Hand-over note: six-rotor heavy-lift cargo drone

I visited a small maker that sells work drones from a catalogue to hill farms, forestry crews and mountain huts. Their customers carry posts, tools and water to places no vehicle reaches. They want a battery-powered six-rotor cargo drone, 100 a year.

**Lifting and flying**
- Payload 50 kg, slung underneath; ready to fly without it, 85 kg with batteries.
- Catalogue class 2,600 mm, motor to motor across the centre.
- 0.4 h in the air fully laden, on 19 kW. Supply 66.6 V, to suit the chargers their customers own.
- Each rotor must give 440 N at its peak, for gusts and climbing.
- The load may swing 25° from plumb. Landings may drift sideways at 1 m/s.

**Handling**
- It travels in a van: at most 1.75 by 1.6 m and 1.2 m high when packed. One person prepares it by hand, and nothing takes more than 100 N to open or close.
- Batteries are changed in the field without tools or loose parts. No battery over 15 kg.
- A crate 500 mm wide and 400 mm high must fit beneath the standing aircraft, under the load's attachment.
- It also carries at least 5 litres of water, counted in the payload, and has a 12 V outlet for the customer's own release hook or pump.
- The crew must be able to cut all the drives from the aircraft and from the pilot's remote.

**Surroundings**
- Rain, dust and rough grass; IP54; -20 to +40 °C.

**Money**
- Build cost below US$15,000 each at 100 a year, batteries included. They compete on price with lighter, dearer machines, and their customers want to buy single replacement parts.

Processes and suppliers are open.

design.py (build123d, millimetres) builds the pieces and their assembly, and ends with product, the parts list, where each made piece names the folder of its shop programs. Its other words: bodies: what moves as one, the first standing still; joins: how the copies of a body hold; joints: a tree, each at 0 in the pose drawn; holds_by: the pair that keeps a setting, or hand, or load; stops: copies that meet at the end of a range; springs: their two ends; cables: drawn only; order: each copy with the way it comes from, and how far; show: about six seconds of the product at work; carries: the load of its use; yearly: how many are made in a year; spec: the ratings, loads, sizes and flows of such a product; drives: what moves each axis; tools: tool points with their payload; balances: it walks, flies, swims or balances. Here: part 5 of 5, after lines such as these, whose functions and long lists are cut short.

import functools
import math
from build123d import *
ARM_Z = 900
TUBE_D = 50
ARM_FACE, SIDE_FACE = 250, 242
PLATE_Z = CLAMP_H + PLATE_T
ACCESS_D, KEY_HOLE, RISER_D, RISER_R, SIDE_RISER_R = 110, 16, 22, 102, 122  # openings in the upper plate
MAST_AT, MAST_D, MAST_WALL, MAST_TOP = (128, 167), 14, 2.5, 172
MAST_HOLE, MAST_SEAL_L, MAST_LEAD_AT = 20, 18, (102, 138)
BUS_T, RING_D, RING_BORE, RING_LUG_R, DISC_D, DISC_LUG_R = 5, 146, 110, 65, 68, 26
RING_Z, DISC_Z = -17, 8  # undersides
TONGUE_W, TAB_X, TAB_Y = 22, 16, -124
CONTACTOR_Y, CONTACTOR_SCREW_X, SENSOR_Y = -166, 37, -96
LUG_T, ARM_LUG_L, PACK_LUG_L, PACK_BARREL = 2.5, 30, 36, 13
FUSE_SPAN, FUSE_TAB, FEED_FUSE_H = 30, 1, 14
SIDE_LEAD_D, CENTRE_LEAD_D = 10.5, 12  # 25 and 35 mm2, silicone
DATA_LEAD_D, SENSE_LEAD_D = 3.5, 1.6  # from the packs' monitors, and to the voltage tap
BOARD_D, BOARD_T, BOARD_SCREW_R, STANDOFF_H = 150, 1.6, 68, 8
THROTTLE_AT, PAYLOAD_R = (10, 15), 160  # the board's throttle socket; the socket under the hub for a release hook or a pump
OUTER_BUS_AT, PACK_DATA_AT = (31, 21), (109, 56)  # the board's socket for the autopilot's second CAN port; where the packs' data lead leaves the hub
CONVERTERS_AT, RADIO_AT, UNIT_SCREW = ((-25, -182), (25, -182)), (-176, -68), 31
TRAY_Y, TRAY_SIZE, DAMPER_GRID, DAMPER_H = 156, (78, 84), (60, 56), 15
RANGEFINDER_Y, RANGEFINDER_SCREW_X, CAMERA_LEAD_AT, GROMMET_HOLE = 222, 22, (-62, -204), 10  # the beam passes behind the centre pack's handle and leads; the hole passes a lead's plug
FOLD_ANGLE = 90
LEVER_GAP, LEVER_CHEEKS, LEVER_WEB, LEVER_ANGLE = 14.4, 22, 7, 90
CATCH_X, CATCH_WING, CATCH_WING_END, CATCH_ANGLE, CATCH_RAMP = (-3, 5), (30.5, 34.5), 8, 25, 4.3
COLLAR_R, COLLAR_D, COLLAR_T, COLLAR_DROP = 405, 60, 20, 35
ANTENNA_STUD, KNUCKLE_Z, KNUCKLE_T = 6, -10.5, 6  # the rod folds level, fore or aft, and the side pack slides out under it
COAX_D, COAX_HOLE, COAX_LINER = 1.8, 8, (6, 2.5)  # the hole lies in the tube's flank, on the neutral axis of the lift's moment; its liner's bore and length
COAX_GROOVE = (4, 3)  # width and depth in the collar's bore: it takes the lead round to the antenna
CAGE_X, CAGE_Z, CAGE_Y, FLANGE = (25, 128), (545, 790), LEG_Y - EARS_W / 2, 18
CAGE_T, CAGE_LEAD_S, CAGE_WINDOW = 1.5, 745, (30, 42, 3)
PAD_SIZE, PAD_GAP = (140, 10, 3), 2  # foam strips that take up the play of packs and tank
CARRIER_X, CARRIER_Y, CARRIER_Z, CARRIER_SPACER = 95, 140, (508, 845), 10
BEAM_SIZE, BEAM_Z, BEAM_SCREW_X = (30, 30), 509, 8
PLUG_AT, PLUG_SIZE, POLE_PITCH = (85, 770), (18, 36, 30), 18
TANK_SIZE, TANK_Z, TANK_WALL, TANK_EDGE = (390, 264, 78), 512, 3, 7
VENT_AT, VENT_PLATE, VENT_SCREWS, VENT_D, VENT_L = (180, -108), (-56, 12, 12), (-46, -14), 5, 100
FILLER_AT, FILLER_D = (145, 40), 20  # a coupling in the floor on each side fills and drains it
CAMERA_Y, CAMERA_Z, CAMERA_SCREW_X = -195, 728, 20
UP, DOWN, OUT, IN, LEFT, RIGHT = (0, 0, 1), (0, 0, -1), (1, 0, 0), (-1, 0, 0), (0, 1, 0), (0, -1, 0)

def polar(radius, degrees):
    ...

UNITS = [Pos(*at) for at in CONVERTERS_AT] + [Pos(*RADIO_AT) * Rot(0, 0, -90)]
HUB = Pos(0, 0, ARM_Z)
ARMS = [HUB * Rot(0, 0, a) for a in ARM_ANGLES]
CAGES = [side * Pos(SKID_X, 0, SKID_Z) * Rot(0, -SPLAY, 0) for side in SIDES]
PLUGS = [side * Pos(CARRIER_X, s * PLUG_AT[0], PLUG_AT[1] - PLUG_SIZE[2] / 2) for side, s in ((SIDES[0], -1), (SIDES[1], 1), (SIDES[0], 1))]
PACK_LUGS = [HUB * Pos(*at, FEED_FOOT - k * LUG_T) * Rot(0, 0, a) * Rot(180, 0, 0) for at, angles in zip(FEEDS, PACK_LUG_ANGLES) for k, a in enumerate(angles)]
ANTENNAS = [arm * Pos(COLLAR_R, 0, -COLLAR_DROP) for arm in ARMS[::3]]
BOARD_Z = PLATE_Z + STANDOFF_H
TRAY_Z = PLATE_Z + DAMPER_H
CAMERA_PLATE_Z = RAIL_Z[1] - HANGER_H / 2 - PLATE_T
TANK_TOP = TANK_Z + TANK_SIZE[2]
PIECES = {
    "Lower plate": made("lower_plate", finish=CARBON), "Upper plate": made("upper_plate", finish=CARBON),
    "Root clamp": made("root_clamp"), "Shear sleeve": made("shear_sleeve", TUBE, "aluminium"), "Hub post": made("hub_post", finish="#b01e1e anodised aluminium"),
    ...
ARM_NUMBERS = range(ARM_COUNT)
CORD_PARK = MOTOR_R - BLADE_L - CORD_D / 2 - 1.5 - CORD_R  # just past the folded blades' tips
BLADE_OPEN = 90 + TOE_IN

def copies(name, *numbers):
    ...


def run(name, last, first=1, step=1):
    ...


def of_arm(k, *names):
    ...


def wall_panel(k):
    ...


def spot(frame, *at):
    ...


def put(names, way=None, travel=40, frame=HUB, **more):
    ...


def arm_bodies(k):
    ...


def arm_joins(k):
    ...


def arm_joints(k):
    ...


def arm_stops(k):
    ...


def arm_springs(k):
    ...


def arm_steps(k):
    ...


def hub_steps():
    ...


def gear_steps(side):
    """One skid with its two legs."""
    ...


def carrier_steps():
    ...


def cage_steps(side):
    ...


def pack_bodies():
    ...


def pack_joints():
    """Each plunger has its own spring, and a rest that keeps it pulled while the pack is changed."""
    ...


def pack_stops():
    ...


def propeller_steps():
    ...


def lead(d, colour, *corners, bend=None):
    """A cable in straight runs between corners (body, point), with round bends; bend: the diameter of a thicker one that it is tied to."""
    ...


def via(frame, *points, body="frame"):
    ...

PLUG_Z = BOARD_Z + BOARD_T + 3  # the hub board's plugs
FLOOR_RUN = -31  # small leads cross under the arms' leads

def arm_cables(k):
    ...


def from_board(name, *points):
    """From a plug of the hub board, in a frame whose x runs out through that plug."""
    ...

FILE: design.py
def hub_cables():
    radio, face = HUB * UNITS[2], CONVERTERS_AT[0][1] + UNIT_SCREW - 5
    down = [(SIDE_RISER_R, 0, PLUG_Z), (SIDE_RISER_R, 0, FLOOR_RUN)]
    in_groove = [(COLLAR_R, *polar((TUBE_D + COAX_GROOVE[1]) / 2 + 0.2, a)) for a in range(186, 267, 20)]
    coax = lambda k: via(ARMS[k], (RISER_R + 3, -2, 72), (RISER_R + 3, -13, 7), (COLLAR_R, -14, 7), *in_groove, (COLLAR_R, 2, ANTENNA_STUD - COLLAR_DROP))
    sensor_top, minus_top = RING_Z + 14, DISC_Z + BUS_T + 8
    feed = lambda x, z, dx, dy: via(HUB, (x, face, z), (x, face + 8, z), (TAB_X + dx, TAB_Y + dy, z))
    return [
        lead(4, "grey", *from_board("radio", (115, 0, PLUG_Z)), *via(radio, (-10, UNIT_SCREW + 18, PLUG_Z), (-10, UNIT_SCREW - 5, PLUG_Z))),
        lead(COAX_D, "black", *via(radio, (-21, 10, 56), (-36, 10, 56)), *coax(3)),
        lead(COAX_D, "black", *via(radio, (21, 10, 56), (36, 10, 56)), *via(HUB, (-40, -70, 84)), *coax(0)),
        lead(4, "grey", *from_board("autopilot", (88, 0, PLUG_Z), (104, 0, TRAY_Z + 10), (TRAY_Y - 40, 0, TRAY_Z + 10))),
        lead(5, "grey", *via(HUB, (*THROTTLE_AT, BOARD_Z + BOARD_T), (*THROTTLE_AT, 90), (THROTTLE_AT[0], 60, 90), (THROTTLE_AT[0], 90, TRAY_Z + 10),
                             (THROTTLE_AT[0], TRAY_Y - 40, TRAY_Z + 10))),
        lead(3, "grey", *via(HUB, (*OUTER_BUS_AT, BOARD_Z + BOARD_T), (*OUTER_BUS_AT, 90), (17, 60, 90), (17, 90, TRAY_Z + 10), (17, TRAY_Y - 40, TRAY_Z + 10))),
        lead(3, "grey", *from_board("satellite", (93, 0, PLUG_Z)),  # its bow lets the puck rise far enough to unplug
             *via(HUB, (55, 105, 100), (*MAST_LEAD_AT, 85), (*MAST_LEAD_AT, 29), (*MAST_AT, 29), (*MAST_AT, MAST_TOP))),
        lead(3.5, "grey", *from_board("stop", (93, 0, PLUG_Z)), *via(HUB, (-3, RISER_R, PLUG_Z), (-3, RISER_R, 0), (0, 180, 0), (0, SIDE_FACE - 30, 0))),
        lead(4, "grey", *from_board("payload", (SIDE_RISER_R, 0, PLUG_Z), (SIDE_RISER_R, 0, 15), (PAYLOAD_R, 0, 15), (PAYLOAD_R, 0, 16 - PLATE_Z))),
        lead(DATA_LEAD_D, "grey", *from_board("packs", (100, 0, PLUG_Z + 4)), *via(HUB, (*PACK_DATA_AT, PLUG_Z + 4), (*PACK_DATA_AT, -62)),
             *via(PLUGS[2], *[(PLUG_SIZE[0] - 4, 0, PLUG_SIZE[2] + z) for z in (22, 0)])),
        lead(3, "grey", *from_board("rangefinder", *down), *via(HUB, (-35, 105, FLOOR_RUN), (0, 140, -24), (0, RANGEFINDER_Y, -24), (0, RANGEFINDER_Y, -PLATE_Z))),
        lead(5, "black", *via(radio, (21, -12, 56), (45, -12, 56)),
             *via(HUB, (*CAMERA_LEAD_AT, PLUG_Z + 6), (*CAMERA_LEAD_AT, -72), (0, CAMERA_Y, -90), (0, CAMERA_Y, CAMERA_PLATE_Z - ARM_Z))),
        lead(3, "grey", *from_board("sensor", *down), *via(HUB, (60, SENSOR_Y, FLOOR_RUN), (18 - TAB_X, SENSOR_Y, FLOOR_RUN))),
        lead(4, "grey", *from_board("contactor", (RISER_R, 0, PLUG_Z), (RISER_R, 0, 8), (-CONTACTOR_Y - 26, 0, 8))),
        *[lead(4, "grey", *from_board(name, (135, 0, PLUG_Z)), *via(HUB, (s * 35, face, PLUG_Z))) for name, s in (("converter a", -1), ("converter b", 1))],
        *[lead(2.5, "red", *feed(x, 56, dx, -3), *via(HUB, (TAB_X + dx, TAB_Y - 3, 15), (TAB_X + dx, TAB_Y + 21, 15), (TAB_X + dx, TAB_Y + 21, RING_Z + FEED_FUSE_H)))
          for x, dx in ((-10, -3), (22, 3))],
        *[lead(2.5, "black", *feed(x, 62, dx, 4), *via(HUB, (TAB_X + dx, TAB_Y + 4, 31), (1.5 * dx, 0, 31), (1.5 * dx, 0, minus_top))) for x, dx in ((-10, -3), (22, 3))],
        lead(SENSE_LEAD_D, "red", *via(HUB, (TAB_X, SENSOR_Y, RING_Z + FEED_FUSE_H), (TAB_X, SENSOR_Y, 8), (8 - TAB_X, SENSOR_Y, 8), (8 - TAB_X, SENSOR_Y, sensor_top))),
        lead(SENSE_LEAD_D, "black", *via(HUB, (0, -4.5, minus_top), (0, -4.5, 27), (-TAB_X, SENSOR_Y, 27), (-TAB_X, SENSOR_Y, sensor_top)))]


def pack_cables():
    world, middle, height = Pos(), PLUG_SIZE[0] / 2, PLUG_SIZE[2]
    cables = []
    for j, (plug, outward) in enumerate(zip(PLUGS, (-1, 1, 1))):
        power_d, (plus_under, minus_under) = SIDE_LEAD_D if j < 2 else CENTRE_LEAD_D, ((-108, -90), (-90, -112), (-75, -95))[j]
        for pole, colour, d in ((0, "red", power_d), (1, "black", power_d), (0.5, "black", DATA_LEAD_D)):  # the data lead lies between the two poles
            y, under = outward * POLE_PITCH * (0.5 - pole), plus_under + pole * (minus_under - plus_under)
            if j < 2:
                from_pack = via(CAGES[j], *[(x, outward * PLUG_AT[0] + y, CAGE_LEAD_S) for x in (CAGE_X[0] + CAGE_T + 3, -18)]) + via(plug, (middle + 72, y, under))
            else:
                x, back, z = 38 - 20 * pole, 182 + 18 * pole, 700
                from_pack = via(world, (x, CARRIER_Y - PAD_GAP, z), (x, back, z), (124 + 18 * pole, back, z - 10 - 14 * pole))
            cables.append(lead(d, colour, *from_pack, *via(plug, (middle, y, under), (middle, y, -height)), bend=power_d))
            if d == power_d:
                round_the_middle = via(world, (-10, -20, 808), (-10, PLUG_AT[0] + y, 820)) if (j, pole) == (2, 0) else []
                cables.append(lead(d, colour, *via(PACK_LUGS[3 * pole + j], (PACK_LUG_L, 0, PACK_BARREL / 2), (PACK_LUG_L + 8, 0, PACK_BARREL / 2)), *round_the_middle,
                                   *via(plug, (middle, y, height + 42), (middle, y, height))))
    # The data lead goes on from the centre pack's socket to the right one's, and from there to the left one's
    rise = lambda j, x, z: via(PLUGS[j], (x, 0, height), (x, 0, height + z), (-30, 0, height + z))
    return cables + [lead(DATA_LEAD_D, "grey", *rise(2, 5, 13), *reversed(rise(0, 5, 13))),
                     lead(DATA_LEAD_D, "grey", *rise(0, PLUG_SIZE[0] - 4, 19)[:2], *reversed(rise(1, middle, 19)[:2]))]


def all_arms(value, *joints):
    return {joint.format(k + 1): value for joint in joints for k in ARM_NUMBERS}


product = {
    "name": "Heavy-lift hexacopter cargo drone, 2600 mm, 50 kg payload",
    "yearly": 100,
    "pieces": PIECES,
    "bodies": {"frame": ["Lower plate-1"], **{name: parts for k in ARM_NUMBERS for name, parts in arm_bodies(k).items()},
               **{f"antenna {n}": [f"Radio antenna-{n}"] for n in (1, 2)}, **pack_bodies()},
    # Every other screw in tapped metal also goes in with thread locker, and those on the busbars with a spring washer
    "joins": [*[join for k in ARM_NUMBERS for join in arm_joins(k)],
              *[[f"{name}-{n}", f"Antenna tube-{n}", how] for n in (1, 2) for name, how in (("Antenna collar", "clamp"), ("Coax liner", "press"))],
              ["Cable sleeve-1", "Mast foot-1", "press"], *[[sleeve, "Lower plate-1", "press"] for sleeve in run("Cable sleeve", 4, 2)], ["Mast seal-1", "Mast-1", "press"],
              ["Plus terminal boot-1", "Terminal screw-4", "press"], ["Minus terminal boot-1", "Terminal screw-5", "press"],
              *[[f"Door nut-{n + 1}", f"Cage door-{n // 2 + 1}", "press"] for n in range(4)], *[[f"Bar nut-{n}", f"Carrier side-{n}", "press"] for n in (1, 2)],
              *[[body, sheet, "press"] for body, sheet in zip(run("Plunger body", 5), [*run("Cage end", 4), "Pack bar-1"])],
              *[[pad, holder, "glue"] for pad, holder in zip(run("Foam pad", 9), [*copies("Cage door", 1, 1, 2, 2), "Carrier front-1", *["Pack shelf-1"] * 2, *copies("Cage lid", 2, 4)])],
              ["Autopilot-1", "Autopilot tray-1", "glue"],
              ["Current sensor-1", "Lower plate-1", "glue"], *[["Canopy tape-1", wall_panel(k), "glue"] for k in ARM_NUMBERS],
              *[[f"Leg-{n}", holder, "clamp"] for n in range(1, 5) for holder in [f"Leg socket-{n}", f"Skid tee-{n}", *run("Leg clamp", 3 * n, 3 * n - 2)]],
              *[[f"{name}-{n}", f"Skid-{(n + 1) // 2}", how] for n in range(1, 5) for name, how in (("Skid tee", "glue"), ("Skid sleeve", "glue"), ("Skid plug", "press"))],
              *[[f"Middle sleeve-{n}", f"Skid-{n}", "glue"] for n in (1, 2)],
              *[[f"{end}-{n}", f"{rail}-{j}", "glue"] for end, rail in (("Tank fitting", "Lower rail"), ("Rail end", "Upper rail")) for n, j in enumerate((2, 1, 1, 2), 1)],
              *[[f"Beam pin-{n}", part, "press"] for n in (1, 2) for part in ("Cargo beam-1", f"Lower rail-{n}")],
              *[[f"Vent pipe-{n}", f"Vent plate-{n}", "glue"] for n in (1, 2)], *[[coupling, "Tank-1", "weld"] for coupling in run("Tank coupling", 2)],
              *[[f"Pack plug-{n}", f"Pack socket-{n}", "press"] for n in (1, 2, 3)]],  # held by the connector's own latch
    "joints": [*[joint for k in ARM_NUMBERS for joint in arm_joints(k)],
               *[{"name": f"antenna {n}", "type": "hinge", "on": "frame", "moves": f"antenna {n}", "at": spot(place, 0, 0, KNUCKLE_Z), "axis": list(OUT),
                  "range": [-90, 90], "holds_by": [f"Antenna knuckle-{n}", f"Radio antenna-{n}"]} for n, place in enumerate(ANTENNAS, 1)], *pack_joints()],
    "stops": [*[stop for k in ARM_NUMBERS for stop in arm_stops(k)], *pack_stops()],
    "springs": [spring for k in ARM_NUMBERS for spring in arm_springs(k)],
    "drives": [{"joint": f"rotor {k + 1}", "by": of_arm(k, "Motor stator", "Motor rotor"), "rated": 14, "peak": 27, "speed": 16800} for k in ARM_NUMBERS],
    "tools": [{"on": "Cargo eye-1", "at": [0, 0, BEAM_Z - 41], "payload_kg": 50}],
    "carries": [{"on": ["Cargo eye-1"], "newtons": 490}],
    "balances": True,
    # Main rail: three fused 18S packs in parallel, 66.6 V, 290 A in a laden hover, 810 A peak. Silicone leads, 25 mm2 from each side pack (90 A, 245 A peak)
    #   and 35 mm2 from the centre one (115 A, 320 A peak), each through a keyed plug to the feed-through terminals.
    #   Plus goes through the contactor and the current sensor to the plus busbar; minus goes to the minus busbar.
    # Motors 1 to 6: a 125 A slow fuse at the busbar, then a 10 mm2 pair to the arm's speed controller (200 A, sensorless), 48 A in a hover and 135 A peak;
    #   three thin-walled 8 mm2 phase leads to the stator, 156 A peak; no brake. The controller's leads are potted in and end in the lugs.
    # Throttle: each controller has its own three-core lead from the hub board (PWM, ground, fused 12 V); an eight-core lead brings the six PWM lines from the autopilot.
    # 12 V rail: two converters, 5 A each, joined by diodes on the hub board; each is fed ahead of the contactor through a 5 A fuse on the plus terminal.
    # Inner CAN bus (500 kbit/s, stubs under 0.5 m), with 12 V, from the hub board: by four cores the satellite antenna, rangefinder and current sensor;
    #   by five cores the autopilot (with ARM) and the radio (with STOP). None of its leads leaves the hub but inside the mast.
    # Outer CAN bus (250 kbit/s, stubs under 2 m, surge diodes on the board), from the autopilot's second port by three cores; with a fused 12 V each, by four cores:
    #   the payload socket (release hook or pump, 6 W), and the three pack sockets in a row. A short on it leaves the inner bus as it is.
    # Packs: each reports its cells' voltages, temperature, current and charge through its plug's signal pins, and the autopilot arms only with all three.
    #   The current sensor also reads the main rail's voltage ahead of the contactor, by a 1 A fuse and a pair of its own, for the low-battery return and landing.
    # Camera: 12 V and single-pair Ethernet by four cores, straight from the radio. Radio: one coaxial lead to each antenna.
    # Lights 1 to 6: 12 V 0.05 A from their speed controller.
    # Contactor, four cores: it is bistable, so no lost signal, plug or supply opens it in flight. A pulse on ARM closes it, through the stop button's NC contact.
    # Stop button, four cores: its NO contact fires the opening coil and cuts all six drives. While the rotors turn, the pilot's stop switch does the same
    #   through the radio's STOP line, without the autopilot.
    # The keyed, latching plugs (JST XA at the board; at the units JST GH or MMCX, which pass the 10 mm holes) and the minus feeds' lugs are not drawn
    "cables": [*[cable for k in ARM_NUMBERS for cable in arm_cables(k)], *hub_cables(), *pack_cables()],
    "order": [*[step for k in ARM_NUMBERS for step in arm_steps(k)], *hub_steps(), *gear_steps(0), *gear_steps(1), *carrier_steps(), *cage_steps(0), *cage_steps(1),
              put(run("Pack plug", 3) + run("Antenna knuckle", 2) + run("Radio antenna", 2), DOWN, 30), *propeller_steps()],
    "show": [{"move": all_arms(CATCH_ANGLE, "catch {}"), "seconds": 0.2}, {"move": all_arms(LEVER_ANGLE, "lever {}"), "seconds": 0.3},
             {"move": all_arms(FOLD_ANGLE, "fold {}"), "seconds": 0.8}, {"move": all_arms(0, "fold {}"), "seconds": 0.8},
             {"move": all_arms(0, "lever {}"), "seconds": 0.3}, {"move": all_arms(0, "catch {}"), "seconds": 0.2},
             {"move": all_arms(CORD_PARK, "strap {}.slide"), "seconds": 0.4}, {"move": all_arms(180, "strap {}.turn"), "seconds": 0.3},
             {"move": all_arms(BLADE_OPEN, "blade {}a", "blade {}b"), "seconds": 0.7}, {"light": True, "seconds": 0.3},
             {"move": all_arms(1440, "rotor {}"), "seconds": 2.5, "steady": True}],
    "spec": {"grams": 85000, "volts": 66.6, "watts": 19000, "ip": 54, "run_hours": 0.4,
             "loads": [{"on": "Blade holder-1", "newtons": 440, "way": list(UP)}, {"joint": "lever 1", "newtons": 100}],
             "flows": [{"of": "water", "bar": 0, "in": [*FILLER_AT, TANK_Z - 5], "out": [*VENT_AT, TANK_TOP + VENT_L - 10], "bore": VENT_D - 2}]},
}
